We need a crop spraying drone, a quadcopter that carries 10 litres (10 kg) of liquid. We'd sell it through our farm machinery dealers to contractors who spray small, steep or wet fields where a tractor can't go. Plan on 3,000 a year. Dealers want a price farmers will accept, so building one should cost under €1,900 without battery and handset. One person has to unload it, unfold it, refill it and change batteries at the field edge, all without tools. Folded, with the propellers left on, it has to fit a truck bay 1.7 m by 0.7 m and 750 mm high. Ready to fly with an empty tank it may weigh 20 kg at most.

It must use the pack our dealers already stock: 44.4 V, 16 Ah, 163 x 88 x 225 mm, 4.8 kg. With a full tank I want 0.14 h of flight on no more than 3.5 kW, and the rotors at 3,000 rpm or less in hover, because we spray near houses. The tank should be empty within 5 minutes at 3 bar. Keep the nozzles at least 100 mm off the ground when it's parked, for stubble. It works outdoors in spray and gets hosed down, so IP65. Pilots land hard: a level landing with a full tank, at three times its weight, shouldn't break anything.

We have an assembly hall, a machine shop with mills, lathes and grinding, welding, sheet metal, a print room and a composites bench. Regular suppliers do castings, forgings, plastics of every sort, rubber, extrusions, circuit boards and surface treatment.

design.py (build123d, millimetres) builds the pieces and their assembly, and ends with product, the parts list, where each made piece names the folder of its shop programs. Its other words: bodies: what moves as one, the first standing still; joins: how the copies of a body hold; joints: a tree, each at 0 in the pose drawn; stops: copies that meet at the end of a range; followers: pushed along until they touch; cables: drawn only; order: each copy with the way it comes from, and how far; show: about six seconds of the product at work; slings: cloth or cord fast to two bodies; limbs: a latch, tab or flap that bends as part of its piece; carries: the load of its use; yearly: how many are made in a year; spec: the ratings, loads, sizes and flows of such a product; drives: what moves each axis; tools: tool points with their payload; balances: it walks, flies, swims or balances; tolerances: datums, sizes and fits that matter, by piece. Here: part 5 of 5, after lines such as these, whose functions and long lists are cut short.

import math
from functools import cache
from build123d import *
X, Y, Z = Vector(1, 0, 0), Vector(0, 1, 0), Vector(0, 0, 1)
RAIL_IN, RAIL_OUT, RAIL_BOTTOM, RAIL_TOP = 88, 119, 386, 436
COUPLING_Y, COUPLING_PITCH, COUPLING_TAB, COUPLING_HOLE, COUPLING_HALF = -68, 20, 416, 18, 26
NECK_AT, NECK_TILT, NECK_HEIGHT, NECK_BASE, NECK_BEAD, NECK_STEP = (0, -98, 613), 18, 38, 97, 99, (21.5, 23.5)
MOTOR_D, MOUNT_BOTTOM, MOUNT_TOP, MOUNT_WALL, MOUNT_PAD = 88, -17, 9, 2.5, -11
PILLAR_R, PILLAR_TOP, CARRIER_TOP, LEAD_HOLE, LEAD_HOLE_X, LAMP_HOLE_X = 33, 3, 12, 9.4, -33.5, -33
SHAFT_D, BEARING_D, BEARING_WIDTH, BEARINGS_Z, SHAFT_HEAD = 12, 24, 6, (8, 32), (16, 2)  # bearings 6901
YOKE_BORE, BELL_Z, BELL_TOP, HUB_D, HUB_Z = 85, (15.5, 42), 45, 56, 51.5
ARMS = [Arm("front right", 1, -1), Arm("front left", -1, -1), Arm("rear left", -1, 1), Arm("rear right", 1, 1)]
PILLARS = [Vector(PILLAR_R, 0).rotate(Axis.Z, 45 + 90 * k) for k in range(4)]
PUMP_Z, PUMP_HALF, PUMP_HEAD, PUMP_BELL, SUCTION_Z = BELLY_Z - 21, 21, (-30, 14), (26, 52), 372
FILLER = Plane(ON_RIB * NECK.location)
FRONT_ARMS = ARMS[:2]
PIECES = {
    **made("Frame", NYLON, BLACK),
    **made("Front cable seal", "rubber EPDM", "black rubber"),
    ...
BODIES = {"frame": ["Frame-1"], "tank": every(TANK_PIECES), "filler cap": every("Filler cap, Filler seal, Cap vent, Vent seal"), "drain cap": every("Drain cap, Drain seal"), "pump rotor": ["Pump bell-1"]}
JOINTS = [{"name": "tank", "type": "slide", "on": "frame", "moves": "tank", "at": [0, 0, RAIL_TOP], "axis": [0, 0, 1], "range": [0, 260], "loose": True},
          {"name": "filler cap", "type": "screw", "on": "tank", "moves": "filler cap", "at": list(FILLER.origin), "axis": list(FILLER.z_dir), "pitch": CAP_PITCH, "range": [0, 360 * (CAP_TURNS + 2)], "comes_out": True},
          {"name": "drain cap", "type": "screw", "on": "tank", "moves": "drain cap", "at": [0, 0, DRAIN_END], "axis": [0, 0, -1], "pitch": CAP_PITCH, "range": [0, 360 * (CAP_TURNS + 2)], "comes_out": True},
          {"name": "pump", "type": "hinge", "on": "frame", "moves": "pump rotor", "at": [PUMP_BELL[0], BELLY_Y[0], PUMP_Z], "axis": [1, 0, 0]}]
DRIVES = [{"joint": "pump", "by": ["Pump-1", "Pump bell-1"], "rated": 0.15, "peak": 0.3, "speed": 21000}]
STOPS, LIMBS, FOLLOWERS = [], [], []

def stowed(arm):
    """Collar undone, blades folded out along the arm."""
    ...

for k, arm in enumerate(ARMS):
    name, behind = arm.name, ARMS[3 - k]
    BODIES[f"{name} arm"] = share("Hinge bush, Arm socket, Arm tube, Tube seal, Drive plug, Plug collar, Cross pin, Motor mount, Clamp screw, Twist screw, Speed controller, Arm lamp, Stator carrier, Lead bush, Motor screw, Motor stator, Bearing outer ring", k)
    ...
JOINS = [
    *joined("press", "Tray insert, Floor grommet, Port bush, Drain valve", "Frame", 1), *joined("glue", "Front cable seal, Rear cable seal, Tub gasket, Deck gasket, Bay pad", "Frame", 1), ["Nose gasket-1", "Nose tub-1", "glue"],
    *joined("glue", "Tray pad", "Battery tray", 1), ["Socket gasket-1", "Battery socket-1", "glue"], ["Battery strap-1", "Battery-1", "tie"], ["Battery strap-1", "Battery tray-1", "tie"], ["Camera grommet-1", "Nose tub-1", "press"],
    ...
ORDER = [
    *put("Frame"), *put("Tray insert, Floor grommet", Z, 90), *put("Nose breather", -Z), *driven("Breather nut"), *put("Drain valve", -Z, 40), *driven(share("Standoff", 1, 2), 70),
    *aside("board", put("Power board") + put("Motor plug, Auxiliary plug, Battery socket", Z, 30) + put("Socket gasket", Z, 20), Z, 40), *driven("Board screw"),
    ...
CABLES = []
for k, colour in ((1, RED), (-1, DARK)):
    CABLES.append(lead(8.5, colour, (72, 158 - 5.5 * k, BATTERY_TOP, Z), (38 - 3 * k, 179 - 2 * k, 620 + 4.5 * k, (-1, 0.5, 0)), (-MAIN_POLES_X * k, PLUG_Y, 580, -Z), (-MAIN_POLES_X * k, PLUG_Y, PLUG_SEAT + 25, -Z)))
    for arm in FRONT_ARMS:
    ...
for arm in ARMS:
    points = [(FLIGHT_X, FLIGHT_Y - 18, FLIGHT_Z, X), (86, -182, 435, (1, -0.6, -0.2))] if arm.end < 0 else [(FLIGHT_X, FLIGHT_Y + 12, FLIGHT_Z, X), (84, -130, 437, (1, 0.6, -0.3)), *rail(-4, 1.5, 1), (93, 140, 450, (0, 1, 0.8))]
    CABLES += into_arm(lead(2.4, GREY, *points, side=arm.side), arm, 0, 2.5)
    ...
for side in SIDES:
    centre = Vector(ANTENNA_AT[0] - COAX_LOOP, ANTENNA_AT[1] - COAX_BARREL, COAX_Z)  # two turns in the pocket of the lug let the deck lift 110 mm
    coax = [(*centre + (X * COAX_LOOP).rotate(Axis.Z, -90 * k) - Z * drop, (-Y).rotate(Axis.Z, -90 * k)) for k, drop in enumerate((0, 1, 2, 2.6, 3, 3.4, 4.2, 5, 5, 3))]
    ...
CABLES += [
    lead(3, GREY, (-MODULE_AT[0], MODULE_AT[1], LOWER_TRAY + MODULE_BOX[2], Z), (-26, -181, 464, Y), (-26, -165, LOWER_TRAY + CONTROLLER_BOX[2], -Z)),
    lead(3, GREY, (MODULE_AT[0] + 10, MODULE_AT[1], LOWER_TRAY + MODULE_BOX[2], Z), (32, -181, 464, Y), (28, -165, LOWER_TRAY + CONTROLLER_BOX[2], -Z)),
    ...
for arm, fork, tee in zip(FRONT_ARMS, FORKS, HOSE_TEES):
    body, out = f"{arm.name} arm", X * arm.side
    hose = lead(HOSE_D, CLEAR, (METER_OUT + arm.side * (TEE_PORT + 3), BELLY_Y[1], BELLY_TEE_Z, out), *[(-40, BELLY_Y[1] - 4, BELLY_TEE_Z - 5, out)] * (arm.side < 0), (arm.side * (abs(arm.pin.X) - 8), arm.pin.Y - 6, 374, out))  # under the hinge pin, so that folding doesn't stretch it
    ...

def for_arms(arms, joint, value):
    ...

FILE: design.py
product = {
    "name": "10-litre folding crop spraying quadcopter",
    "yearly": 3000,
    "pieces": PIECES,
    "bodies": BODIES,
    "joins": JOINS,
    "joints": JOINTS,
    "stops": STOPS,
    "drives": DRIVES,
    "limbs": LIMBS,
    "followers": FOLLOWERS,
    "slings": [["Tether-1", "tank", "filler cap"]],  # its eye turns on the breather's shoulder, so that the cap unscrews without winding it up
    "cables": CABLES,
    "order": ORDER,
    # Rim and pillars seat together, so the step between them is held on both pieces
    "tolerances": {**{name: {"datums": [[0, MOTOR_D / 2 - MOUNT_WALL / 2, MOUNT_TOP]], "features": [{"at": list(p + X * 3.4 + Z * PILLAR_TOP), "place": 0.015} for p in PILLARS]} for name in ("Motor mount", "Stator carrier")},
                   # The ground shaft is a push fit in its bearings, and stays tight in the bell, which bends it with the propeller's moment
                   "Motor shaft": {"features": [{"at": [SHAFT_D / 2, 0, BEARINGS_Z[1]], "size": "h6", "ra": 0.4}]},
                   "Bell cap": {"features": [{"at": [0, 0, BELL_Z[1]], "size": "JS6"}]}},
    "balances": True,
    "tools": [{"on": "Tank-1", "at": [0, 0, RAIL_TOP], "payload_kg": 10}],
    "carries": [{"on": ["Tank-1"], "newtons": 100}],
    "show": [
        {"move": {**for_arms(ARMS, "rotor", 2160), "pump": 2880}, "seconds": 3.5, "steady": True},
        {"move": {key: value for arm in ARMS for key, value in stowed(arm).items()}, "seconds": 1},
        {"move": for_arms(ARMS[2:], "fold", lambda arm: arm.fold), "seconds": 1.2},
        {"move": for_arms(FRONT_ARMS, "fold", lambda arm: arm.fold), "seconds": 1.2},
    ],
    # Take-off mass with battery and an empty tank
    "spec": {"grams": 17300, "size": [None, None, 673], "volts": 44.4, "watts": 3500, "run_hours": 0.14, "ip": 65, "use": "outdoor, wet", "rpm": 3000,
             "flows": [{"of": "water", "bar": 0.05, "in": list(FILLER.from_local_coords((0, 0, NECK_HEIGHT - 5))), "out": [0, COUPLING_Y - 20, SUCTION_Z], "bore": 7}]},
}
